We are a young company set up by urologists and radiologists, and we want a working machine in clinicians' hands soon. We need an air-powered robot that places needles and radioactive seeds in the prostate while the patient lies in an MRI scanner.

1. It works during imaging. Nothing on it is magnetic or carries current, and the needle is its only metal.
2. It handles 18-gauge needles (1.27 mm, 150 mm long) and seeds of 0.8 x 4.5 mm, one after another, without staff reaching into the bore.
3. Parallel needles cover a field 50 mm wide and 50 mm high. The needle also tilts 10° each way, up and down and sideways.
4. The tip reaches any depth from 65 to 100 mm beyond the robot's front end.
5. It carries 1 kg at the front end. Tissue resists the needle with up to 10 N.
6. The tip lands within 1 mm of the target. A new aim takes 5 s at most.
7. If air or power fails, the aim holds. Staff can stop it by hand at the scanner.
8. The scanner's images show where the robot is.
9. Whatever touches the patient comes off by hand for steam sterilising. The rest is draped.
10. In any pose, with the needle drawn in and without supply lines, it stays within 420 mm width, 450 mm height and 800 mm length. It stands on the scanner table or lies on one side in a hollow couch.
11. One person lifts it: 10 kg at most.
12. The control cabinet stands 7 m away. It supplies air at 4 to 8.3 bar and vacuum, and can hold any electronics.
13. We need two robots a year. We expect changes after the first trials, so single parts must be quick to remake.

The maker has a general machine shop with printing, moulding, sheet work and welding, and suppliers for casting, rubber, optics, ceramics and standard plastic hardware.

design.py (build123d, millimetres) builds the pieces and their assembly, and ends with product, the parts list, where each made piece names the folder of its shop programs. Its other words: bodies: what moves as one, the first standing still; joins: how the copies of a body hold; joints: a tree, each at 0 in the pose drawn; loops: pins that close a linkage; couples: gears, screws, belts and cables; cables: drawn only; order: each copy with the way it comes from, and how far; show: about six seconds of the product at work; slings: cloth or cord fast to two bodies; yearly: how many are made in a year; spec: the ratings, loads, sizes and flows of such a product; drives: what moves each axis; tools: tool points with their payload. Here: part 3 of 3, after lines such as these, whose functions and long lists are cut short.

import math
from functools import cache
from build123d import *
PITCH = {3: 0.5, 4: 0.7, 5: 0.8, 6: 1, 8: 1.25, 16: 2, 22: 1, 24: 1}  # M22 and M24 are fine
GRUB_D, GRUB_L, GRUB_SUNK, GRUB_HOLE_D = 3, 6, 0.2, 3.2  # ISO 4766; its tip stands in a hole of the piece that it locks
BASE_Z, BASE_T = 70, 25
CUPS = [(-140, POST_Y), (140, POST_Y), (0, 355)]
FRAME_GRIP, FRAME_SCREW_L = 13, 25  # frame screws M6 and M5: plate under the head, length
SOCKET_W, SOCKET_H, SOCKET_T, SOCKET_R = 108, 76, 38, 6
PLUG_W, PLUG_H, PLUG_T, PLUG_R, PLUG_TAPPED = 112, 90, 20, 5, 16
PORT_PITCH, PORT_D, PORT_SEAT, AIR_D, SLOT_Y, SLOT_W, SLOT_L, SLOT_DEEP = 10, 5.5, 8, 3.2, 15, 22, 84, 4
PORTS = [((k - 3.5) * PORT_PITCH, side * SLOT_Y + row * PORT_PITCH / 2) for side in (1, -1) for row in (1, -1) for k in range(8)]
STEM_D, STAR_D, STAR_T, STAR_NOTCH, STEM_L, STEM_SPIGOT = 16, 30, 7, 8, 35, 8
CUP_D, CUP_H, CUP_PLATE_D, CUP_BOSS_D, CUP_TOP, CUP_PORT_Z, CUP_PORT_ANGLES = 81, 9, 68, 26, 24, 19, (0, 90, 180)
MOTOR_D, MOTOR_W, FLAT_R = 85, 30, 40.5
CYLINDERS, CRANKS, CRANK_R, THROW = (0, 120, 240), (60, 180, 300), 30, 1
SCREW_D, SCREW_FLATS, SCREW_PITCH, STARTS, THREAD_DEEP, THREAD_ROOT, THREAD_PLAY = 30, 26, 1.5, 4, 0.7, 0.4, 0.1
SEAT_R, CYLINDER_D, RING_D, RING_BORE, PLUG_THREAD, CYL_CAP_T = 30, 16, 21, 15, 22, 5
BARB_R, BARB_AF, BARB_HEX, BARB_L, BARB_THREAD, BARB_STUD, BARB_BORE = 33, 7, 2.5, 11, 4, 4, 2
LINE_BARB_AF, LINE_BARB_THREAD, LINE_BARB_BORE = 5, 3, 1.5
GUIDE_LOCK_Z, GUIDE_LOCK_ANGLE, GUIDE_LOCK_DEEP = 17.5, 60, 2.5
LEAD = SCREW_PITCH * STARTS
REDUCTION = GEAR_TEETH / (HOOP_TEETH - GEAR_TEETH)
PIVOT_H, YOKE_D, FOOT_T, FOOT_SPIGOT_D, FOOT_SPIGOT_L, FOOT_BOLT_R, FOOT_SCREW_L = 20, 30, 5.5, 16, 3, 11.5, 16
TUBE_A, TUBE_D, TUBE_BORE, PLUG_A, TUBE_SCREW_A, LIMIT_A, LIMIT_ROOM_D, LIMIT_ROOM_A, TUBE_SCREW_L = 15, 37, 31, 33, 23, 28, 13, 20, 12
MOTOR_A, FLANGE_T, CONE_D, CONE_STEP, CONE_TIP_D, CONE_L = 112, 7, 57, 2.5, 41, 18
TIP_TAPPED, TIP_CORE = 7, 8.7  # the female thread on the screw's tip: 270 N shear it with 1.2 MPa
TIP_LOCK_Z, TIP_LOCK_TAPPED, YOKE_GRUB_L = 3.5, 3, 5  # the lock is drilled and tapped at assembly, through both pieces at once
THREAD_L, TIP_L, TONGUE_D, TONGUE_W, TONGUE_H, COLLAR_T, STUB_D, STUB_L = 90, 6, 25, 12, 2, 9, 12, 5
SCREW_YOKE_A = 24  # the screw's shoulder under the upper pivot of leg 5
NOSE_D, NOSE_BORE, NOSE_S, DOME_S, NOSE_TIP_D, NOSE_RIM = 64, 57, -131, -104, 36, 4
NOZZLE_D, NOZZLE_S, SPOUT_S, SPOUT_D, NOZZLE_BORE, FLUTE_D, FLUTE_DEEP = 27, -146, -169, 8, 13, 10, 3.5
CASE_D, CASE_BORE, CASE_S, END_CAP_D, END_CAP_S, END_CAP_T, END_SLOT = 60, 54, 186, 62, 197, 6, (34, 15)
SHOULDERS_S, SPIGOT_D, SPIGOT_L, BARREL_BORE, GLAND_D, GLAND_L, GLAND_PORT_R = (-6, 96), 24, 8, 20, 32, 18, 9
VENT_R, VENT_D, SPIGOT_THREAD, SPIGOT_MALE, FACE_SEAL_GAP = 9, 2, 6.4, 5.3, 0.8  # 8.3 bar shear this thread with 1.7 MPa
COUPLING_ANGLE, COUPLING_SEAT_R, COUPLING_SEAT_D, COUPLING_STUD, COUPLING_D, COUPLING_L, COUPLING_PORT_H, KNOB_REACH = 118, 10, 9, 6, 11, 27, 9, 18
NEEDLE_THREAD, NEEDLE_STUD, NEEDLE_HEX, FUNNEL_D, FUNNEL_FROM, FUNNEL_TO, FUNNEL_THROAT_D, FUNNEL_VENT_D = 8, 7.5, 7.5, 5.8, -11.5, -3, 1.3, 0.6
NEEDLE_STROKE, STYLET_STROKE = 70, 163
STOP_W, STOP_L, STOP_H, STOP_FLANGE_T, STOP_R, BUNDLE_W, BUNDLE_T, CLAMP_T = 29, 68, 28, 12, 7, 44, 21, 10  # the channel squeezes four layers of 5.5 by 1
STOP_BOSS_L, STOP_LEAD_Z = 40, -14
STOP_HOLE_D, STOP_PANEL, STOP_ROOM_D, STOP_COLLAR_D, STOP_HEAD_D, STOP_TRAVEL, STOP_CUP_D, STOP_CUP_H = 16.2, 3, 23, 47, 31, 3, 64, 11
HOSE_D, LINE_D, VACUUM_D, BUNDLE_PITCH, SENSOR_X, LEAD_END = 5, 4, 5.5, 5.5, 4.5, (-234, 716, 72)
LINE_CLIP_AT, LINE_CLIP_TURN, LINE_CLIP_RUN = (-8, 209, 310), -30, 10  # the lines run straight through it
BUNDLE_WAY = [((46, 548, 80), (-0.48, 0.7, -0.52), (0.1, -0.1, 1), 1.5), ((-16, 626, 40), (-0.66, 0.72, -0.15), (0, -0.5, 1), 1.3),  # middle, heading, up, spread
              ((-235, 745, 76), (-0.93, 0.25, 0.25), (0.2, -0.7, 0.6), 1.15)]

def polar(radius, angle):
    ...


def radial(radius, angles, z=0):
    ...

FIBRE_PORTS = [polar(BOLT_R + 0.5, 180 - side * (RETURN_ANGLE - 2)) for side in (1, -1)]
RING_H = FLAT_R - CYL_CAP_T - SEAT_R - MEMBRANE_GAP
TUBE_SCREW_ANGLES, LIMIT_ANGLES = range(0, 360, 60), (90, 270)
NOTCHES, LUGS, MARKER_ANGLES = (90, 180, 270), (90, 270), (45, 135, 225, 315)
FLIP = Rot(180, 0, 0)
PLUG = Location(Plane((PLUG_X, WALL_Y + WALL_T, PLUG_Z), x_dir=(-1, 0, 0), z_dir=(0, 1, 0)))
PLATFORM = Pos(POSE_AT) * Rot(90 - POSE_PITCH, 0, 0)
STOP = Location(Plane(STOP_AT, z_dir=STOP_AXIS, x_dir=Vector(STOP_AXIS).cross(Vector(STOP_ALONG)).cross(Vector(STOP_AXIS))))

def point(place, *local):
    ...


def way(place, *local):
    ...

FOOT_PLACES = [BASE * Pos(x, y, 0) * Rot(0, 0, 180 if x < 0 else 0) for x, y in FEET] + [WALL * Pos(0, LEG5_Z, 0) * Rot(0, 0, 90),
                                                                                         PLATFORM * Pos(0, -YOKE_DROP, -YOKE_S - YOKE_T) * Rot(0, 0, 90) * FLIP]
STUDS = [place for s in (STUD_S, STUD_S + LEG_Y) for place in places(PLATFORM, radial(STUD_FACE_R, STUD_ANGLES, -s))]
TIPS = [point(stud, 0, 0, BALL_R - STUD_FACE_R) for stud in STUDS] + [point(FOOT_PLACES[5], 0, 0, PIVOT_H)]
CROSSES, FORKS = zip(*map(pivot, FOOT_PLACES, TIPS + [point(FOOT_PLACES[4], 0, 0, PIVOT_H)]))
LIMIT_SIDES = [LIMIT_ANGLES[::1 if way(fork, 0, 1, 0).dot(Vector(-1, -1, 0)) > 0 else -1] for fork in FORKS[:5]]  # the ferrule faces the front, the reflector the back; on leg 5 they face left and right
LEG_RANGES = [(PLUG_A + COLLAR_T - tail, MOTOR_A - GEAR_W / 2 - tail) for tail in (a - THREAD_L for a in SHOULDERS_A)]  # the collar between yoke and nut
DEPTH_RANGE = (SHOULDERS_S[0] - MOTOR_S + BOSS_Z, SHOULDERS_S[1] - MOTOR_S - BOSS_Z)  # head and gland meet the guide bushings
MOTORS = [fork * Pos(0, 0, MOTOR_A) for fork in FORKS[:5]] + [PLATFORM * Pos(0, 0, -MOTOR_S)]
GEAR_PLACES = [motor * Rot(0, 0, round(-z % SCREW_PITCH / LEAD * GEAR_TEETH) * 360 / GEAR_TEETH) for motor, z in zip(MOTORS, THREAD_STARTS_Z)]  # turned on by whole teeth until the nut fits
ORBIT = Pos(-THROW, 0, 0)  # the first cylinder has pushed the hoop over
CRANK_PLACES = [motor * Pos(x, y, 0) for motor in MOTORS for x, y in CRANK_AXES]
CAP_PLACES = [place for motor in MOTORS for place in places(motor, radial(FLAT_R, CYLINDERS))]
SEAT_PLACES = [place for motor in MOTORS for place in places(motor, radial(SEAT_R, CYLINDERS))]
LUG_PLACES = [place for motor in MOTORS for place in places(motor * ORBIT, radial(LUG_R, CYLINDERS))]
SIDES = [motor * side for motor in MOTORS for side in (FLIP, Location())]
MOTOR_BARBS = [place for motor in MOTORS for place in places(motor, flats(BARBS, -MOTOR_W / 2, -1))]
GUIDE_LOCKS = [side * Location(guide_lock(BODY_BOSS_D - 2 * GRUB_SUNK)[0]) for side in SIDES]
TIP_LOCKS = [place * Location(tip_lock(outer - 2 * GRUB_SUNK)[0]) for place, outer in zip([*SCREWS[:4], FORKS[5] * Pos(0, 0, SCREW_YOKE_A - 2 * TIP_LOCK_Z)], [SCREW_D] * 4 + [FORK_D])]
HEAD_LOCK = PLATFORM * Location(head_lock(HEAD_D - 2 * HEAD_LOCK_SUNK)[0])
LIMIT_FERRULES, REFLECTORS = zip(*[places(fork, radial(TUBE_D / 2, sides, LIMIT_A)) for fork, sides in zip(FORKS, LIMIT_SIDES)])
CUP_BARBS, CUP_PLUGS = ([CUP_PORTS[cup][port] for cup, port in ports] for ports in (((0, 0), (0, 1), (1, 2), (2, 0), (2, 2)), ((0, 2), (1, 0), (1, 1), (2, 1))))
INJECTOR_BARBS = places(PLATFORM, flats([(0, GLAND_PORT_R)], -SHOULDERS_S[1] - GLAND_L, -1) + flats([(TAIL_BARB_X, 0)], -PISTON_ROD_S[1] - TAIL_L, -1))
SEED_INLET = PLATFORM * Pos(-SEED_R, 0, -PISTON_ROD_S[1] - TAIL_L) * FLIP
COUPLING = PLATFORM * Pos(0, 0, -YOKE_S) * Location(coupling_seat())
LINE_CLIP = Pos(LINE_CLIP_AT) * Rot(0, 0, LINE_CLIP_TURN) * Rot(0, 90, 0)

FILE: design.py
# ================================================================ the product
BLUE, AMBER, CLEAR_PLASTIC, BLACK, CREAM, WHITE = "#35688c plastic", "#7c3410 plastic", "clear", "black plastic", "#e2d6b4 plastic", "white plastic"
GOLD, HONEY, POLISHED_AMBER = "#c8861e plastic", "#a85a18 plastic", "#b04400 clear"
NYLON, ACETAL, PEI = "PA6", "acetal (POM)", "PPSU"
GLASS_EPOXY = "phenolic laminate"


def made(name, material, finish, *threads, **more):
    return {name: {"folder": name.lower().replace(" ", "_"), "material": material, "finish": finish, **({"threads": list(threads)} if threads else {}), **more}}


def bought(name, what, material, finish, *threads, **more):
    return {name: {"bought": what, "material": material, "finish": finish, **({"threads": list(threads)} if threads else {}), **more}}


def thread(male, size, start, end, pitch=None):
    start, end = ((0, 0, p) if isinstance(p, (int, float)) else tuple(p) for p in (start, end))
    return {"male": male, "d": size, "pitch": pitch or PITCH[size], "from": start, "to": end}


def nylon_screw(name, head, size, length, cut_from=None):
    kind = {"pan": "pan head screw {}, ISO 7045", "button": "button head screw {}, ISO 7380", "socket": "socket head screw {}, ISO 4762",
            "slotted": "countersunk head screw {}, ISO 2009", "grub": "slotted set screw {}, ISO 4766"}[head]
    return bought(name, "nylon " + kind.format(f"M{size}x{length}") + f", cut from {cut_from} long" * bool(cut_from), NYLON, WHITE, thread(True, size, -2.2 if head == "slotted" else 0, -length))


def copies(name, first, last=None):
    return [f"{name}-{k}" for k in range(first, (last or first) + 1)]


def share(name, each, k):
    """The copies that belong to the unit number k."""
    return copies(name, each * (k - 1) + 1, each * k)


pieces = {
    **made("Base", NYLON, BLUE, *[thread(False, STEM_D, (x, y, 0), (x, y, -BASE_T)) for x, y in CUPS]),
    **made("Rib", NYLON, BLUE), **made("Rear wall", NYLON, BLUE), **made("Post", NYLON, BLUE),  # the robot is draped; only nozzle and needle are sterilised
    **made("Cup stem", ACETAL, BLACK, thread(True, STEM_D, STAR_T + 3, STAR_T + STEM_L), thread(True, STEM_SPIGOT, -2, -8)),
    **made("Lock nut", ACETAL, BLACK, thread(False, STEM_D, 0, STAR_T)),
    **made("Connector socket", "PVC", "dark grey plastic"), **made("Connector plug", "PVC", "dark grey plastic"),  # PVC, so that the hoses can be bonded in
    **made("Connector gasket", "silicone", "black rubber"), **made("Hose clip", ACETAL, WHITE),
    **made("Foot yoke", ACETAL, BLACK), **made("Tube yoke", ACETAL, BLACK), **made("Cross", ACETAL, BLACK),
    **made("Screw yoke", ACETAL, BLACK, thread(False, PLUG_THREAD, SCREW_YOKE_A, SCREW_YOKE_A - TIP_TAPPED)),
    **made("Leg tube", "PC", CLEAR_PLASTIC),
    **made("Lead screw", PEI, HONEY, thread(True, PLUG_THREAD, 1.5, TIP_L)),
    **made("Tail collar", PEI, GOLD),
    **made("Ball cap", ACETAL, BLACK, thread(False, PLUG_THREAD, 0, TIP_TAPPED)),
    **made("Ball stud", PEI, CREAM), **made("Stud collar", PEI, GOLD),
    **made("Motor body", PEI, POLISHED_AMBER, *[thread(False, PLUG_THREAD, (*polar(FLAT_R, a), 0), (*polar(FLAT_R - CYL_CAP_T - 1, a), 0)) for a in CYLINDERS]),
    **made("Motor cap", PEI, AMBER), **made("Hoop", PEI, GOLD),
    **made("Central gear", PEI, "#6b3a12 plastic"),
    **made("Crank shaft", GLASS_EPOXY, "#b9b36a plastic"), **made("Eccentric", PEI, GOLD), **made("Crank bushing", PEI, GOLD),
    **made("Pressed diaphragm", "silicone", "#a8432c rubber"), **made("Vented diaphragm", "silicone", "#a8432c rubber"),
    **made("Pressed fabric", "fabric", "white fabric"), **made("Vented fabric", "fabric", "white fabric"),
    **made("Inner washer", PEI, GOLD), **made("Outer washer", PEI, GOLD), **made("Clamp ring", PEI, GOLD),
    **made("Cylinder cap", PEI, CREAM, thread(True, PLUG_THREAD, 0, -CYL_CAP_T)),
    **made("Black cylinder cap", PEI, BLACK, thread(True, PLUG_THREAD, 0, -CYL_CAP_T), folder="cylinder_cap"),
    **made("Guide bushing", ACETAL, CREAM), **made("Roller", ACETAL, WHITE), **made("Fibre bridge", "PC", CLEAR_PLASTIC),
    **made("Front ring", NYLON, BLUE), **made("Cradle", NYLON, BLUE), **made("Rear yoke", NYLON, BLUE), **made("Rod plug", NYLON, BLUE),
    **made("Rod", GLASS_EPOXY, "#b9b36a plastic"),
    **made("Nose", "PC", CLEAR_PLASTIC, thread(False, SPIGOT_D, -NOSE_S, -NOSE_S - NOSE_RIM - 4)),
    **made("Nozzle", PEI, WHITE, thread(True, SPIGOT_D, -NOSE_S - 1.5, -NOSE_S - 8)),
    **made("Rear case", "PC", CLEAR_PLASTIC), **made("End cap", PEI, AMBER),
    **made("Needle cylinder", PEI, GOLD, thread(True, SPIGOT_D, 1.5 - SHOULDERS_S[0], SPIGOT_MALE - SHOULDERS_S[0]), thread(True, SPIGOT_D, -1.5 - SHOULDERS_S[1], -SPIGOT_MALE - SHOULDERS_S[1])),
    **made("Cylinder head", PEI, GOLD, thread(False, SPIGOT_D, -SHOULDERS_S[0], SPIGOT_THREAD - SHOULDERS_S[0])),
    **made("Gland", PEI, GOLD, thread(False, SPIGOT_D, -SHOULDERS_S[1], -SPIGOT_THREAD - SHOULDERS_S[1])),
    **made("Stylet cylinder", PEI, GOLD), **made("Needle piston", PEI, GOLD), **made("Needle hub", PEI, GOLD), **made("Tail plug", PEI, GOLD), **made("Stylet piston", PEI, CREAM),
    **made("Stop housing", PEI, "#4a1c0a plastic"), **made("Stop clamp", PEI, "#4a1c0a plastic"), **made("Piston rod", PEI, GOLD), **made("Cross pin", PEI, BLACK),
    **nylon_screw("Frame screw", "socket", 6, FRAME_SCREW_L), **nylon_screw("Post screw", "socket", 5, FRAME_SCREW_L), **nylon_screw("Plug screw", "socket", 5, 30),
    **nylon_screw("Socket screw", "pan", 5, 35), **nylon_screw("Clip screw", "pan", 4, 60), **nylon_screw("Foot screw", "socket", 3, FOOT_SCREW_L),
    **nylon_screw("Tube screw", "slotted", 4, TUBE_SCREW_L), **nylon_screw("Collar screw", "pan", 4, 20), **nylon_screw("Stud screw", "slotted", 4, 16),
    **nylon_screw("Diaphragm screw", "button", 3, 10), **nylon_screw("Motor screw", "pan", 4, MOTOR_W + FLANGE_T, 40), **nylon_screw("Bridge screw", "pan", 4, 40),
    **nylon_screw("Rod screw", "socket", 5, 16), **nylon_screw("Injector screw", "pan", 4, 45), **nylon_screw("Stop screw", "pan", 4, 20), **nylon_screw("Grub screw", "grub", GRUB_D, GRUB_L),
    **nylon_screw("Yoke grub screw", "grub", GRUB_D, YOKE_GRUB_L),
    **bought("Clip nut", "nylon hexagon nut M4", NYLON, WHITE, thread(False, 4, 0, 3.2)),
    **bought("Wall dowel", "glass-epoxy dowel pin 5x20", GLASS_EPOXY, CREAM), **bought("Connector key", "PEEK dowel pin 5x20", PEI, CREAM),
    **bought("Roller pin", "alumina dowel pin 2x20", "ceramic", WHITE, grams=0.25),
    **{f"{where} barb": {"bought": "nylon hose barb M4 for a 3.2 mm bore", "material": NYLON, "finish": WHITE, "threads": [thread(True, BARB_THREAD, 0, -BARB_STUD)]} for where in ("Motor", "Cup")},
    **bought("Injector barb", "nylon hose barb M3 for a 2.5 mm bore", NYLON, WHITE, thread(True, LINE_BARB_THREAD, 0, -BARB_STUD)),  # all barbs and cup plugs go in with PTFE tape
    **bought("Limit ferrule", "nylon fibre ferrule M4", NYLON, WHITE, thread(True, BARB_THREAD, 0, -TUBE_SCREW_L)),
    **nylon_screw("Limit reflector", "pan", 4, TUBE_SCREW_L), **nylon_screw("Cup plug", "pan", 4, 4),  # the reflector's white tip sends the limit beam back
    **bought("Line coupling", "acetal quick coupling for two 4 mm lines, with release knob, M4 stud", ACETAL, WHITE, thread(True, 4, 0, -COUPLING_STUD)),
    **bought("Line clip", "nylon tag clip for two 4 mm lines", NYLON, WHITE),
    **bought("Bearing outer ring", "ball bearing 7x13x4, acetal rings and glass balls", ACETAL, WHITE, grams=0.3),
    **bought("Bearing inner ring", "ball bearing 7x13x4, acetal rings and glass balls", ACETAL, WHITE, grams=0.15),
    **bought("Ball row", "set of 42 bearing balls 2.45 mm, sapphire and PTFE", "ceramic", WHITE, grams=1),
    **bought("Suction cup", "suction cup 80 mm with a plastic backing plate", "rubber", "#0f2a14 rubber"),
    **bought("Cup plate", "suction cup 80 mm with a plastic backing plate", "ABS", "#2a2e28 plastic", thread(False, STEM_SPIGOT, CUP_TOP, CUP_TOP - 10),
             *[thread(False, BARB_THREAD, (*polar(CUP_BOSS_D / 2, a), CUP_PORT_Z), (*polar(CUP_BOSS_D / 2 - 5.5, a), CUP_PORT_Z)) for a in CUP_PORT_ANGLES]),
    **bought("Stop cup", "suction cup 64 mm with a plastic backing plate", "rubber", "#b08a1a rubber"),
    **bought("Stop cup plate", "suction cup 64 mm with a plastic backing plate", "ABS", BLACK, thread(True, STEM_SPIGOT, 0, 8)),
    **bought("Stop switch", "fibre-optic emergency stop button 16 mm, 30 mm head, twist release", "PC", "#e8b80e plastic", thread(True, STEM_D, -2, -10, 1)),
    **bought("Stop button", "fibre-optic emergency stop button 16 mm, 30 mm head, twist release", "PC", "#b01818 plastic"),
    **bought("Stop switch nut", "nylon panel nut M16x1", NYLON, BLACK, thread(False, STEM_D, -STOP_PANEL, -STOP_PANEL - 4, 1)),
    **bought("Marker ring", "MRI marker tube 4.5 mm, filled with contrast liquid", "TPU", "#c9b81e plastic"),
    **bought("Marker ball", "MRI marker ball 8.5 mm on a peg, filled with contrast liquid", "PVC", "#d8c040 plastic"),
    **bought("Needle", "titanium seed needle 18 gauge x 150, with a funnelled PEEK ferrule M8", "titanium grade 2", "titanium"),

    **bought("Needle ferrule", "titanium seed needle 18 gauge x 150, with a funnelled PEEK ferrule M8", PEI, CREAM, thread(True, NEEDLE_THREAD, 0, -NEEDLE_STUD)),
    **bought("Stylet", "glass-fibre stylet 0.9 mm", "glass", "light grey plastic"),
    **bought("Gland O-ring", "O-ring 11.5x1, silicone 50 Shore A", "silicone", "#a8432c rubber"),
    **bought("Barrel O-ring", "O-ring 21x1, silicone", "silicone", "#a8432c rubber"),
    **bought("Piston O-ring", "O-ring 17x1.5, silicone 50 Shore A", "silicone", "#a8432c rubber"),
    **bought("Stylet O-ring", "O-ring 4x1, silicone 50 Shore A", "silicone", "#a8432c rubber"),
}

bodies, joints, loops, couples, joins, slings, drives, flows = {"frame": []}, [], [], [], [], [], [], []


def joint(name, kind, on, moves, place, axis=(0, 0, 1), **more):
    joints.append({"name": name, "type": kind, "on": on, "moves": moves, "at": tuple(place.position), "axis": tuple(way(place, *axis)), **more})


def motor(m, housing, axis_name, screw, screw_in):
    """The bodies, joints and joins inside motor m; gives its order of assembly."""
    place, hoop, gear = MOTORS[m - 1], f"Hoop-{m}", f"Central gear-{m}"
    body, cap, rows, guides = f"Motor body-{m}", f"Motor cap-{m}", share("Ball row", 2, m), share("Guide bushing", 2, m)
    outer, inner = share("Bearing outer ring", 12, m), share("Bearing inner ring", 12, m)
    shafts, eccentrics, bushings = (share(name, 3, m) for name in ("Crank shaft", "Eccentric", "Crank bushing"))
    caps = share("Cylinder cap", 3, m) if m < 6 else share("Black cylinder cap", 3, 1)
    diaphragms, fabrics = ([f"Pressed {layer}-{m}", *share(f"Vented {layer}", 2, m)] for layer in ("diaphragm", "fabric"))
    stack = list(zip(share("Inner washer", 3, m), diaphragms, *(share(name, 3, m) for name in ("Outer washer", "Diaphragm screw", "Clamp ring")), caps))
    rollers, pins, locks, barbs = share("Roller", 4, m), share("Roller pin", 4, m), share("Grub screw", 2, m), share("Motor barb", 3, m)
    bodies[housing] += [body, cap, *rows, *guides, *rollers, *pins, *locks, *barbs, *fabrics, *outer[0::4], *outer[3::4], *(s[k] for s in stack for k in (1, 4, 5))]
    bodies[f"hoop {m}"] = [hoop, *outer[1::4], *outer[2::4], *(s[k] for s in stack for k in (0, 2, 3))]
    bodies[f"gear {m}"] = [gear]
    for c, letter in enumerate("abc"):
        crank, name = CRANK_PLACES[3 * m - 3 + c], f"crank {m}{letter}"
        bodies[name] = [shafts[c], eccentrics[c], bushings[c], *inner[4 * c:4 * c + 4]]
        joint(name, "hinge", housing, name, crank)
        if c:
            loops.append({"between": [f"hoop {m}", name], "at": tuple((crank * ORBIT).position), "axis": tuple(way(crank, 0, 0, 1))})
        else:
            joint(f"hoop {m}", "hinge", name, f"hoop {m}", crank * ORBIT)
        joins.extend([[eccentrics[c], shafts[c], "glue"], [bushings[c], shafts[c], "glue"]])
        joins.extend([ring, seat, "press"] for ring, seat in zip(outer[4 * c:], (body, hoop, hoop, cap)))
        joins.extend([ring, seat, "press"] for ring, seat in zip(inner[4 * c:], (shafts[c], eccentrics[c], eccentrics[c], bushings[c])))
        joins.append([diaphragms[c], fabrics[c], "overmould"])
        slings.extend([layer, housing, f"hoop {m}"] for layer in (diaphragms[c], fabrics[c]))
    joint(f"gear {m}", "hinge", housing, f"gear {m}", place)
    couples.append({"follows": f"gear {m}", "drive": axis_name, "ratio": -360 / LEAD, "starts": STARTS, "between": [gear, screw]})
    couples.extend({"follows": name, "drive": f"gear {m}", "ratio": ratio, "planet": True, "between": [hoop, gear]} for name, ratio in ((f"crank {m}a", -REDUCTION), (f"hoop {m}", REDUCTION)))
    joins.extend([[guides[0], body, "press"], [guides[1], cap, "press"]] + [[pin, guides[k // 2], "press"] for k, pin in enumerate(pins)])
    drives.append({"joint": axis_name, "by": [body, hoop], "rated": 130, "peak": 270, "speed": 16.6})  # at 4 and 8.3 bar
    flows.append({"of": "air", "bar": 8.3, "in": tuple(point(place, BARB_R, 0, 1 - MOTOR_W / 2 - BARB_L)), "out": tuple(point(place, SEAT_R + RING_H, 0, -CYLINDER_D / 3)), "bore": 1.5})

    def go(names, travel, *direction):
        return put(names, way(place, *direction), travel)

    def bearings(level, travel, up):
        return [go([outer[4 * c + level], inner[4 * c + level]], travel, 0, 0, up) for c in range(3)]

    steps = [{"put": [body]}, *bearings(0, 30, 1), go(rows[0], 30, 0, 0, 1),
             *group(f"hoop {m}", [{"put": [hoop]}, *bearings(1, 10, -1), go(eccentrics, 20, 0, 0, 1), *bearings(2, 10, 1), go(shafts, 25, 0, 0, -1), go(bushings, 10, 0, 0, 1)], way(place, 0, 0, 1), 30),
             go(gear, 30, 0, 0, 1), go(rows[1], 20, 0, 0, 1), *group(f"cap {m}", [{"put": [cap]}, *bearings(3, 10, -1)], way(place, 0, 0, 1), 15)]
    for letter, angle, fabric, (washer, diaphragm, *rest) in zip("abc", CYLINDERS, fabrics, stack):
        out = *polar(1, angle), 0
        coated = group(f"diaphragm {m}{letter}", [{"put": [fabric]}, go(diaphragm, 5, *out)], way(place, *out), 25)
        steps += [go(washer, 25, *out), *coated, *(go(name, 25, *out) for name in rest)]
    steps.append({**go(screw, screw_in, 0, 0, 1), "lead": LEAD, "at": tuple(place.position)})
    for k, up in enumerate((-1, 1)):
        inside = [{"put": [guides[k]]}, go(rollers[2 * k:2 * k + 2], 12, 0, 0, -up), go(pins[2 * k:2 * k + 2], 35, 0, up, 0)]
        steps += [*group(f"guide {m}.{k + 1}", inside, way(place, 0, 0, up), 80), go(locks[k], 25, *polar(1, up * GUIDE_LOCK_ANGLE), 0)]
    return steps + [go(barbs, 10, 0, 0, -1)]


def put(names, direction, travel):
    return {"put": [names] if isinstance(names, str) else list(names), "from": [round(v, 6) for v in direction], "travel": travel}


def group(name, steps, direction, travel):
    return [{"group": name, "steps": steps}, put(f"@{name}", direction, travel)]


def universal(k, fork, foot_body, fork_body, upward=True):
    """Universal joint k; gives its order of assembly."""
    foot, cross, pins, place = f"Foot yoke-{k}", f"Cross-{k}", share("Cross pin", 4, k), CROSSES[k - 1]
    bodies[f"cross {k}"] = [cross, *pins]
    bodies[foot_body] += [foot, *share("Foot screw", 6, k)]
    joins.extend([pin, cross, "press"] for pin in pins)
    if upward:
        joint(f"swing {k}", "hinge", foot_body, f"cross {k}", place, (0, 1, 0))
        joint(f"lean {k}", "hinge", f"cross {k}", fork_body, place, (1, 0, 0))
    else:
        joint(f"lean {k}", "hinge", fork_body, f"cross {k}", place, (1, 0, 0))
        joint(f"swing {k}", "hinge", f"cross {k}", foot_body, place, (0, 1, 0))
    back = way(place, 0, 0, -1)
    return [{"put": [fork]}, put(cross, back, 20), put(pins[2], way(place, 1, 0, 0), 15), put(pins[3], way(place, -1, 0, 0), 15),
            put(foot, way(FOOT_PLACES[k - 1], 0, 0, -1), 30), put(pins[0], way(place, 0, 1, 0), 15), put(pins[1], way(place, 0, -1, 0), 15)]


*CAP_GRUBS, HEAD_GRUB = copies("Grub screw", len(GUIDE_LOCKS) + 1, len(GUIDE_LOCKS + TIP_LOCKS))
TIP_GRUBS = [*CAP_GRUBS, "Yoke grub screw-1"]


def leg(k):
    """Leg k; gives its order of assembly."""
    fork, screw, collar = FORKS[k - 1], f"Lead screw-{k}", f"Tail collar-{k}"
    limit_parts, tube_screws = [f"Limit ferrule-{k}", f"Limit reflector-{k}"], share("Tube screw", 6, k)
    cap_screws = share("Motor screw", 4, k) + share("Bridge screw", 2, k)
    bodies[f"leg {k}"] = [f"Leg tube-{k}", f"Tube yoke-{k}", f"Fibre bridge-{k}", *tube_screws, *cap_screws, *limit_parts]
    bodies[f"screw {k}"] = [screw, collar, f"Collar screw-{k}", f"Ball cap-{k}" if k < 5 else "Screw yoke-1", TIP_GRUBS[k - 1]]
    joint_steps = universal(k, f"Tube yoke-{k}", "frame", f"leg {k}")
    joint(f"leg {k}", "slide", f"leg {k}", f"screw {k}", MOTORS[k - 1], range=[math.trunc(10 * v) / 10 for v in LEG_RANGES[k - 1]])
    up, down = way(fork, 0, 0, 1), way(fork, 0, 0, -1)
    return [*motor(k, f"leg {k}", f"leg {k}", screw, 78), put(collar, down, 10), put(f"Collar screw-{k}", down, 25), put(f"Leg tube-{k}", down, 60),
            put(f"Fibre bridge-{k}", up, 10), put(cap_screws, up, 45), *group(f"joint {k}", joint_steps, down, 25),
            *[put(name, way(fork, *polar(1, a), 0), 12) for name, a in zip(tube_screws + limit_parts, [*TUBE_SCREW_ANGLES, *LIMIT_SIDES[k - 1]])]]


UP, DOWN, REAR = (0, 0, 1), (0, 0, -1), (0, 1, 0)
FORE, AFT = way(PLATFORM, 0, 0, 1), way(PLATFORM, 0, 0, -1)
bodies["platform"] = ["Front ring-1", "Cradle-1", "Rear yoke-1", "Nose-1", "Nozzle-1", "Marker ring-1", "Rear case-1", "End cap-1", "Line coupling-1", "Line clip-1", *copies("Rod", 1, 2), *copies("Rod plug", 1, 2),
                      *copies("Rod screw", 1, 4), *copies("Ball stud", 1, 4), *copies("Stud collar", 1, 4), *copies("Stud screw", 1, 4), *copies("Marker ball", 1, 4), *copies("Injector screw", 1, 6)]
bodies["needle cylinder"] = ["Needle cylinder-1", "Cylinder head-1", HEAD_GRUB, "Gland-1", "Gland O-ring-1", "Barrel O-ring-1", "Injector barb-1"]
bodies["needle"] = ["Piston rod-1", "Stylet cylinder-1", "Needle piston-1", "Piston O-ring-1", "Needle hub-1", "Tail plug-1", "Needle-1", "Needle ferrule-1", "Injector barb-2"]
bodies["stylet"] = ["Stylet piston-1", "Stylet O-ring-1", "Stylet-1"]
bodies["stop button"] = ["Stop button-1"]
leg_steps = [leg(k) for k in range(1, 6)]
upper_joint = universal(6, "Screw yoke-1", "platform", "screw 5", upward=False)
loops += [{"between": [f"screw {k}", "platform"], "type": "ball", "at": tuple(TIPS[k - 1]), "axis": tuple(way(FORKS[k - 1], 0, 0, 1))} for k in range(1, 5)]
joint("depth", "slide", "platform", "needle cylinder", PLATFORM, range=list(DEPTH_RANGE))
joint("needle", "slide", "needle cylinder", "needle", PLATFORM, range=[0, NEEDLE_STROKE])
joint("stylet", "slide", "needle", "stylet", PLATFORM, range=[0, STYLET_STROKE])
joint("stop", "slide", "frame", "stop button", STOP, range=[-STOP_TRAVEL, 0], holds_by=["Stop button-1", "Stop switch-1"])
depth_motor = motor(6, "platform", "depth", "Needle cylinder-1", 102)
# the needle goes out at 1.5 bar, less 7 to 13 N of drag, and the stylet at 4 and 8.3 bar, less its seal's friction; vacuum draws the needle back with 16 N, and the stylet with 2.3 N
drives += [{"joint": "needle", "by": ["Needle cylinder-1", "Needle piston-1"], "rated": 17, "peak": 23, "speed": 500},
           {"joint": "stylet", "by": ["Stylet cylinder-1", "Stylet piston-1"], "rated": 10, "peak": 22, "speed": 200}]
joins += [*[[f"Suction cup-{k}", f"Cup plate-{k}", "glue"] for k in (1, 2, 3)], ["Stop cup-1", "Stop cup plate-1", "glue"], ["Connector key-1", "Connector socket-1", "glue"],
          ["Wall dowel-1", "Rib-1", "press"], ["Marker ring-1", "Nose-1", "glue"], ["End cap-1", "Rear case-1", "glue"], ["Needle piston-1", "Piston rod-1", "glue"],
          *[[name, "Stylet cylinder-1", "glue"] for name in ("Piston rod-1", "Needle hub-1", "Tail plug-1")], ["Stylet-1", "Stylet piston-1", "glue"],
          *[[ball, "Nose-1", "glue"] for ball in copies("Marker ball", 1, 4)], *[[rod, "Cradle-1", "glue"] for rod in copies("Rod", 1, 2)],
          *[[plug, "Front ring-1", "press"] for plug in copies("Rod plug", 1, 2)]]


def ball_joints(*numbers):
    return [put(f"{name}-{k}", way(STUDS[k - 1] if name != "Ball cap" else FORKS[k - 1], 0, 0, out), 20) for k in numbers
            for name, out in (("Stud collar", 1), ("Ball cap", -1), ("Ball stud", 1), ("Stud screw", -1))]


needle_steps = [{"put": ["Piston rod-1"]}, put("Stylet cylinder-1", AFT, 185), put("Needle piston-1", FORE, 110), {"put": ["Piston O-ring-1"], "in_place": "opened"},
                *group("stylet", [{"put": ["Stylet piston-1"]}, {"put": ["Stylet O-ring-1"], "in_place": "opened"}, put("Stylet-1", FORE, 10)], AFT, 200),
                put("Needle hub-1", FORE, 15), put(["Needle-1", "Needle ferrule-1"], FORE, 15), put("Tail plug-1", AFT, 10)]
injector_steps = [*depth_motor, *group("needle", needle_steps, AFT, 290), put("Cylinder head-1", FORE, 170), put(HEAD_GRUB, way(HEAD_LOCK, 0, 0, 1), 12),
                  *group("gland", [{"put": ["Gland-1"]}, {"put": ["Gland O-ring-1"], "in_place": "opened"}, put("Barrel O-ring-1", FORE, 12), put("Injector barb-1", AFT, 10)], AFT, 100),
                  put("Injector barb-2", AFT, 10), put("Rear case-1", AFT, 160), put("End cap-1", AFT, 15)]
nose_steps = [{"put": ["Nose-1"]}, put("Nozzle-1", FORE, 12), {"put": ["Marker ring-1"], "in_place": "wound"},
              *[put(ball, way(PLATFORM, *polar(1, a), 0), 6) for ball, a in zip(copies("Marker ball", 1, 4), MARKER_ANGLES)]]
platform_steps = [{"put": ["Front ring-1"]}, *ball_joints(1, 2), put(copies("Rod", 1, 2), AFT, 25), put(copies("Rod screw", 1, 2), FORE, 35), put(copies("Rod plug", 1, 2), FORE, 10),
                  *group("injector", injector_steps, AFT, 200), *group("nose", nose_steps, FORE, 190), put(copies("Injector screw", 1, 6), AFT, 50),
                  *group("cradle", [{"put": ["Cradle-1"]}, *ball_joints(3, 4)], AFT, 100), put("Rear yoke-1", AFT, 15), put(copies("Rod screw", 3, 4), AFT, 25),
                  *[step for k in range(1, 5) for step in group(f"leg {k}", leg_steps[k - 1], way(FORKS[k - 1], 0, 0, -1), 15)],
                  *group("leg 5", leg_steps[4] + group("joint 6", upper_joint, way(FORKS[4], 0, 0, 1), 10), AFT, 10), put(share("Foot screw", 6, 6), FORE, 30),
                  *[{"put": [grub], "path": [tuple(way(lock, 0, 0, 12)), (math.copysign(90, lock.position.X), 0, 90)]} for grub, lock in zip(TIP_GRUBS[:4], TIP_LOCKS)],
                  put(TIP_GRUBS[4], way(TIP_LOCKS[4], 0, 0, 1), 8)]
stop_steps = [{"put": ["Stop housing-1"]}, put(["Stop switch-1", "Stop button-1"], way(STOP, 0, 0, 1), 25), put("Stop switch nut-1", way(STOP, 0, 0, -1), 30),
              put("Stop clamp-1", way(STOP, 0, 0, -1), 10), put(copies("Stop screw", 1, 4), way(STOP, 0, 0, 1), 40), put(["Stop cup plate-1", "Stop cup-1"], way(STOP, 0, 0, -1), 12)]
order = [{"put": ["Base-1"]}, put("Rib-1", UP, 10), put(copies("Frame screw", 1, 4), DOWN, 40), put(copies("Post", 1, 2), UP, 10), put(copies("Post screw", 1, 4), DOWN, 40),
         put("Hose clip-1", (-1, 0, 0), 10), put("Hose clip-2", (1, 0, 0), 10), put("Clip screw-1", (-1, 0, 0), 65), put("Clip nut-1", (1, 0, 0), 10),
         *group("platform", platform_steps, UP, 300), put(copies("Foot screw", 1, 24), DOWN, 35), put("Wall dowel-1", REAR, 15), put("Rear wall-1", REAR, 15),
         put(copies("Frame screw", 5, 11) + share("Foot screw", 6, 5), REAR, 40), put("Connector socket-1", REAR, 45), put(copies("Socket screw", 1, 2), (-1, 0, 0), 40),
         put("Connector key-1", REAR, 15), put("Connector gasket-1", REAR, 10), put("Connector plug-1", REAR, 10), put(copies("Plug screw", 1, 4), REAR, 35),
         *[step for k in range(1, 4) for step in group(f"cup {k}", [{"put": [f"Cup stem-{k}"]}, put(f"Lock nut-{k}", UP, 35), put([f"Cup plate-{k}", f"Suction cup-{k}"], DOWN, 12)], DOWN, 30)],
         *[put(f"{name}-{k + 1}", way(port, 0, 0, 1), 8) for name, ports in (("Cup barb", CUP_BARBS), ("Cup plug", CUP_PLUGS)) for k, port in enumerate(ports)],
         put("Line coupling-1", way(COUPLING, 0, 0, 1), 8), put("Line clip-1", UP, 10),
         *group("stop button", stop_steps, UP, 20)]


def port(column, row):
    return "frame", PLUG * Pos(*PORTS[8 * row + column], -SOCKET_T) * FLIP, -PORT_SEAT, 1


def on_barb(body, place):
    return body, place, BARB_HEX, BARB_L + 1


def air(m, k):
    return on_barb(f"leg {m}" if m < 6 else "platform", MOTOR_BARBS[3 * m - 3 + k])


def fibre(m, k):
    return f"leg {m}" if m < 6 else "platform", MOTORS[m - 1] * Pos(*FIBRE_PORTS[k], -MOTOR_W / 2) * FLIP, 0, FLANGE_T + 1


def limit(k):
    return f"leg {k}", LIMIT_FERRULES[k - 1], BARB_HEX, BARB_HEX + 1


def coupled(k, inlet):
    x, y = polar(2.2, 90 + 180 * k)
    return "platform", COUPLING * (Pos(-COUPLING_D, y, COUPLING_PORT_H + x) * Rot(0, -90, 0) if inlet else Pos(x, y, COUPLING_L)), 0, 6


def clipped(side):
    """The way of the lower (1) or upper (-1) line through the line clip."""
    return [point(LINE_CLIP, side * LINE_D / 2, 0, end * LINE_CLIP_RUN / 2) for end in (1, -1)]


def hose(finish, diameter, start, end, first, then=(), on=None):
    """From one fitting (body, place, both ends of its straight run) to another, through points on the body of the one and then of the other, or "on" a third."""
    def run(body, place, *heights):
        return [(body, point(place, 0, 0, z)) for z in heights]

    spots = run(*start) + [(start[0], Vector(p)) for p in first] + [(on or end[0], Vector(p)) for p in then] + run(*end)[::-1]
    spans = [b - a for (_, a), (_, b) in zip(spots, spots[1:])]
    ways = [spans[0]] * 2 + [a * (b.length / a.length) + b * (a.length / b.length) for a, b in zip(spans[1:-2], spans[2:-1])] + [spans[-1]] * 2
    return {"d": diameter, "finish": finish, "through": [[body, tuple(at), tuple(along.normalized())] for (body, at), along in zip(spots, ways)]}


def bundle(column, row):
    """One line of the ribbon, from the plug through the stop button's clamp and on toward the cabinet."""
    x, y = PORTS[8 * row + column]
    across, deep = (column - 3.5) * BUNDLE_PITCH, (1.5 - row) * BUNDLE_PITCH
    stations = [(PLUG * Pos(x, y, z), (0, 0, 1)) for z in (PLUG_T - SLOT_DEEP - PORT_SEAT, PLUG_T + 2)]
    stations += [(Location(Plane(at, z_dir=along, x_dir=Vector(up).cross(Vector(along)))) * Pos(across * spread, deep * spread), (0, 0, 1)) for at, along, up, spread in BUNDLE_WAY]
    stations[-1:-1] = [(STOP * Pos(x, -across, deep - STOP_H - BUNDLE_T / 2), (-1, 0, 0)) for x in (STOP_W / 2 + 2, -STOP_W / 2 - 2)]
    return {"d": BUNDLE_PITCH, "finish": (RED, RED, YELLOW, GREEN, TEAL, SMOKE, SHEATH, SHEATH)[column], "through": [["frame", tuple(place.position), tuple(way(place, *along))] for place, along in stations]}


RED, YELLOW, GREEN, TEAL, SMOKE, LEMON, GLASSY, SHEATH = "#8c1a10 plastic", "#b8860f plastic", "#1d8a66 plastic", "#14566e plastic", "#5c5a54 plastic", "#e0c828 plastic", "#d8d4c8 plastic", "#ece4d0 plastic"
# No voltage reaches the robot. The cabinet feeds air at 4 to 8.3 bar, vacuum and light through the connector's 32 ports, two of them spare:
# - each of the six motors: three hoses, each from a normally closed 3/2 valve, and a white sheath with the fibres of encoder and limit, each to an optical amplifier
# - each leg: a clear loop, grey on leg 5, that takes the limit fibres on from the motor's flange to the port in the tube
# - the depth motor: a second white sheath, with the limit fibres, which go on through the cap to the port in the nose
# - needle: a hose for vacuum or for air cut to 1.5 bar, from a valve that vents it on a stop, and a grey sheath with fibres that look along the rear case at gland and tail plug, both by way of the coupling
# - stylet: a hose for pressure or vacuum, from a valve that vents it on a stop, clipped to the seed hose; the loop between clip and end cap gives the 116 of depth and needle
# - the seeds: a PTFE tube 2.5 x 1.5 in a grey sleeve, uncut from the cabinet's feeder to the tail plug, where it is pressed in
# - the cups: one vacuum hose from cup to cup
# - the stop button breaks a beam in its own sheath; the cabinet's watchdog then cuts the valves' 24 V, and the screws lock
# The lines to leg 5 and to the platform hang in bows on the right, long enough for each leg's whole stroke
cables = [
    *[bundle(column, row) for column in range(8) for row in range(4)],
    # leg 1
    hose(RED, HOSE_D, port(5, 2), air(1, 0), [(45, 387, 104), (-1, 358, 98), (-24, 312, 85), (-16, 273, 85), (-17, 238, 84), (-22, 160, 84), (-55, 71, 84)], [(-116, 30, 79), (-144, 24, 107), (-136, 7, 151)]),
    hose(YELLOW, HOSE_D, port(5, 3), air(1, 2), [(38, 381, 95), (-11, 337, 97), (-16, 318, 80), (-16, 282, 80), (-16, 232, 79), (-18, 162, 79), (-49, 73, 76)], [(-78, 44, 73), (-101, 29, 107)]),
    hose(GREEN, HOSE_D, port(4, 3), air(1, 1), [(44, 373, 87), (-2, 334, 99), (-22, 303, 79), (-16, 272, 75), (-16, 237, 74), (-18, 160, 74), (-43, 60, 75)], [(-86, 22, 78), (-106, -11, 92), (-101, -25, 118)]),
    hose(SHEATH, HOSE_D, port(7, 2), fibre(1, 1), [(21, 387, 103), (4, 363, 108), (-17, 322, 105), (-20, 269, 90), (-17, 232, 90), (-18, 160, 89), (-38, 85, 83)], [(-68, 47, 81), (-80, 18, 99)]),
    hose(GLASSY, LINE_D, limit(1), fibre(1, 0), [(-138, -62, 117), (-91, -37, 118), (-90, -35, 118)]),
    # leg 2
    hose(RED, HOSE_D, port(3, 3), air(2, 0), [(53, 361, 85), (23, 310, 83), (16, 270, 84), (16, 237, 84), (26, 155, 84), (38, 71, 65)], [(101, 36, 74), (150, 21, 108), (139, 6, 154)]),
    hose(YELLOW, HOSE_D, port(2, 3), air(2, 1), [(62, 360, 82), (24, 304, 78), (16, 268, 79), (16, 240, 79), (22, 161, 78), (34, 52, 75)], [(71, 24, 75), (99, 19, 87), (103, 26, 120)]),
    hose(GREEN, HOSE_D, port(1, 3), air(2, 2), [(71, 359, 73), (30, 303, 75), (17, 271, 73), (16, 239, 74), (16, 155, 74), (22, 64, 81)], [(66, -1, 79), (93, -24, 98), (97, -27, 108)]),
    hose(SHEATH, HOSE_D, port(6, 1), fibre(2, 0), [(30, 359, 120), (36, 283, 129), (26, 190, 100), (54, 120, 101)], [(96, 61, 104), (90, 22, 108)]),
    hose(GLASSY, LINE_D, limit(2), fibre(2, 1), [(121, -43, 111), (100, -37, 115), (94, -32, 116)]),
    # leg 3
    hose(TEAL, HOSE_D, port(5, 1), air(3, 0), [(37, 385, 125), (3, 362, 121), (-26, 322, 101), (-22, 271, 85), (-23, 237, 84), (-50, 199, 83)], [(-107, 179, 85), (-140, 159, 117), (-137, 142, 143)]),
    hose(TEAL, HOSE_D, port(4, 1), air(3, 2), [(46, 384, 116), (-3, 359, 112), (-30, 314, 93), (-22, 270, 80), (-22, 238, 79), (-43, 203, 78)], [(-76, 181, 81), (-96, 168, 105)]),
    hose(TEAL, HOSE_D, port(4, 2), air(3, 1), [(43, 374, 106), (-2, 342, 106), (-30, 310, 85), (-21, 270, 74), (-22, 239, 74), (-45, 187, 74)], [(-86, 151, 75), (-105, 125, 93), (-99, 110, 119)]),
    hose(SHEATH, HOSE_D, port(7, 1), fibre(3, 0), [(21, 391, 122), (-1, 368, 122), (-30, 308, 107), (-47, 231, 90)], [(-89, 169, 77), (-87, 136, 99)]),
    hose(GLASSY, LINE_D, limit(3), fibre(3, 1), [(-126, 85, 99), (-98, 92, 78), (-84, 128, 89)]),
    # leg 4
    hose(TEAL, HOSE_D, port(3, 2), air(4, 0), [(58, 361, 96), (32, 309, 90), (22, 270, 85), (22, 241, 85), (49, 195, 84)], [(108, 173, 81), (144, 159, 109), (139, 141, 150)]),
    hose(TEAL, HOSE_D, port(2, 2), air(4, 1), [(66, 360, 94), (33, 305, 84), (22, 272, 80), (22, 239, 79), (44, 181, 82)], [(79, 143, 76), (109, 142, 86), (111, 159, 117)]),
    hose(TEAL, HOSE_D, port(1, 2), air(4, 2), [(73, 359, 91), (34, 302, 78), (22, 271, 75), (22, 238, 74), (33, 178, 78)], [(77, 135, 77), (100, 113, 94), (97, 107, 122)]),
    hose(SHEATH, HOSE_D, port(6, 2), fibre(4, 0), [(43, 363, 97), (27, 308, 93), (19, 275, 90), (20, 237, 89), (27, 199, 83)], [(59, 165, 75), (80, 149, 96)]),
    hose(GLASSY, LINE_D, limit(4), fibre(4, 1), [(127, 86, 102), (99, 88, 89), (83, 113, 99)]),
    # leg 5
    hose(GREEN, HOSE_D, port(5, 0), air(5, 0), [(56, 385, 147), (60, 380, 188)], [(43, 382, 227), (13, 364, 244)]),
    hose(GREEN, HOSE_D, port(4, 0), air(5, 2), [(81, 382, 144), (91, 375, 174)], [(72, 374, 201), (47, 365, 204)]),
    hose(GREEN, HOSE_D, port(3, 0), air(5, 1), [(76, 375, 136), (65, 357, 156)], [(39, 360, 176), (-2, 367, 187), (-18, 357, 192)]),
    hose(SHEATH, HOSE_D, port(7, 0), fibre(5, 1), [(46, 385, 139), (60, 372, 165)], [(45, 367, 190), (27, 361, 192)]),
    hose(SMOKE, LINE_D, limit(5), fibre(5, 0), [(-42, 379, 207), (-41, 361, 189), (-29, 353, 180)]),
    # depth motor
    hose(SHEATH, HOSE_D, port(6, 0), fibre(6, 0), [(50, 364, 130), (60, 282, 141), (53, 251, 180)], [(19, 244, 243), (-3, 211, 273), (-13, 160, 288), (-29, 107, 279), (-37, 75, 265)]),
    hose(SHEATH, HOSE_D, port(6, 3), fibre(6, 1), [(32, 378, 108), (70, 308, 128), (90, 227, 115), (47, 170, 136)], [(-26, 124, 187), (-39, 92, 212), (-38, 65, 230)]),
    hose(SMOKE, HOSE_D, port(2, 0), air(6, 1), [(84, 365, 123), (79, 286, 134), (55, 259, 182)], [(28, 248, 248), (12, 214, 278), (-2, 163, 285), (-25, 102, 277), (-28, 76, 275)]),
    hose(TEAL, HOSE_D, port(1, 0), air(6, 0), [(85, 370, 129), (58, 296, 143), (54, 259, 198)], [(29, 255, 256), (16, 209, 282), (8, 173, 282), (-7, 108, 285), (36, 73, 265)]),
    hose(TEAL, HOSE_D, port(0, 0), air(6, 2), [(90, 365, 131), (65, 303, 148), (63, 271, 188)], [(48, 255, 241), (26, 223, 271), (18, 197, 285), (-17, 151, 298), (37, 92, 249), (27, 81, 218), (-5, 61, 211)]),
    # needle, stylet and seeds
    hose(GLASSY, LINE_D, port(0, 1), coupled(0, True), [(111, 355, 105), (123, 299, 116)], [(111, 283, 183), (80, 289, 231), (54, 272, 253)]),
    hose(SMOKE, LINE_D, port(7, 3), coupled(1, True), [(41, 374, 80), (100, 322, 87), (107, 289, 150)], [(76, 280, 212), (55, 271, 239)]),
    hose(YELLOW, LINE_D, coupled(0, False), on_barb("needle cylinder", INJECTOR_BARBS[0]), [(9, 216, 293), (-9, 213, 274), (-4, 199, 250), (4, 175, 251), (-9, 143, 265)]),
    hose(SMOKE, LINE_D, coupled(1, False), ("platform", PLATFORM * Pos(SENSOR_X, END_SLOT[0] / 2 - SENSOR_X - 1, -END_CAP_S) * FLIP, -END_CAP_T - 4, 1), [(12, 220, 290), (4, 214, 286)]),
    hose(LEMON, LINE_D, port(1, 1), on_barb("needle", INJECTOR_BARBS[1]), [(98, 351, 99), (102, 280, 121)],
         [(86, 272, 166), (40, 272, 242), (13, 210, 296), (6, 206, 303), *clipped(1), (-18, 228, 300), (-15, 238, 297), (-6, 274, 269), (-3, 269, 258), (-4, 232, 255), (-5, 218, 256), (2, 196, 247)], "platform"),
    hose(SMOKE, LINE_D, port(3, 1), ("needle", SEED_INLET, 0, BARB_L + 1), [(91, 345, 94), (105, 283, 110)],
         [(80, 267, 175), (71, 274, 220), (22, 223, 296), (11, 208, 305), *clipped(-1), (-17, 236, 303), (-14, 246, 300), (-10, 280, 276), (-10, 278, 266), (-10, 234, 256), (-11, 216, 255), (-4, 193, 244)], "platform"),
    # cups
    hose(YELLOW, VACUUM_D, port(0, 3), on_barb("frame", CUP_BARBS[3]), [(96, 379, 87), (62, 360, 76), (26, 406, 54), (73, 419, 13), (71, 357, 13)]),
    hose(YELLOW, VACUUM_D, on_barb("frame", CUP_BARBS[4]), on_barb("frame", CUP_BARBS[1]), [(-82, 356, 10), (-143, 313, 4), (-179, 230, 3), (-175, 199, 3), (-143, 131, 15)]),
    hose(YELLOW, VACUUM_D, on_barb("frame", CUP_BARBS[0]), on_barb("frame", CUP_BARBS[2]), [(-84, 62, 11), (-11, 33, 3), (30, 39, 4), (85, 63, 14)]),
    # stop button
    hose(SHEATH, HOSE_D, ("frame", STOP * Location(radial(STOP_W / 2, [180], STOP_LEAD_Z)[0]), -3, 2), ("frame", Location(Plane(LEAD_END, z_dir=-Vector(BUNDLE_WAY[-1][1]))), 0, 5), [(-149, 691, 64), (-168, 686, 53), (-216, 710, 67)]),
]
product = {
    "name": "MRI-compatible pneumatic surgical robot", "yearly": 2,
    "pieces": pieces, "bodies": bodies, "joins": joins, "joints": joints, "loops": loops, "couples": couples, "slings": slings, "drives": drives, "cables": cables, "order": order,
    "tools": [{"on": "Nozzle-1", "at": tuple(point(PLATFORM, 0, 0, -SPOUT_S)), "payload_kg": 1}],  # an estimate: the needle takes under 10 N
    "show": [{"move": {"leg 1": 28, "leg 2": 10, "leg 3": 21, "leg 4": 8, "leg 5": 24}, "seconds": 1.6},
             {"move": {"needle": NEEDLE_STROKE}, "seconds": 0.3}, {"move": {"depth": 22}, "seconds": 1.3},
             {"move": {"stylet": STYLET_STROKE}, "seconds": 0.8}, {"move": {"needle": 0, "stylet": 0, "depth": 0}, "seconds": 1.4},
             {"move": {"leg 1": 6, "leg 2": 22, "leg 3": 7, "leg 4": 21, "leg 5": 6}, "seconds": 1.4}],
    "spec": {"flows": flows, "grams": 7500},
}
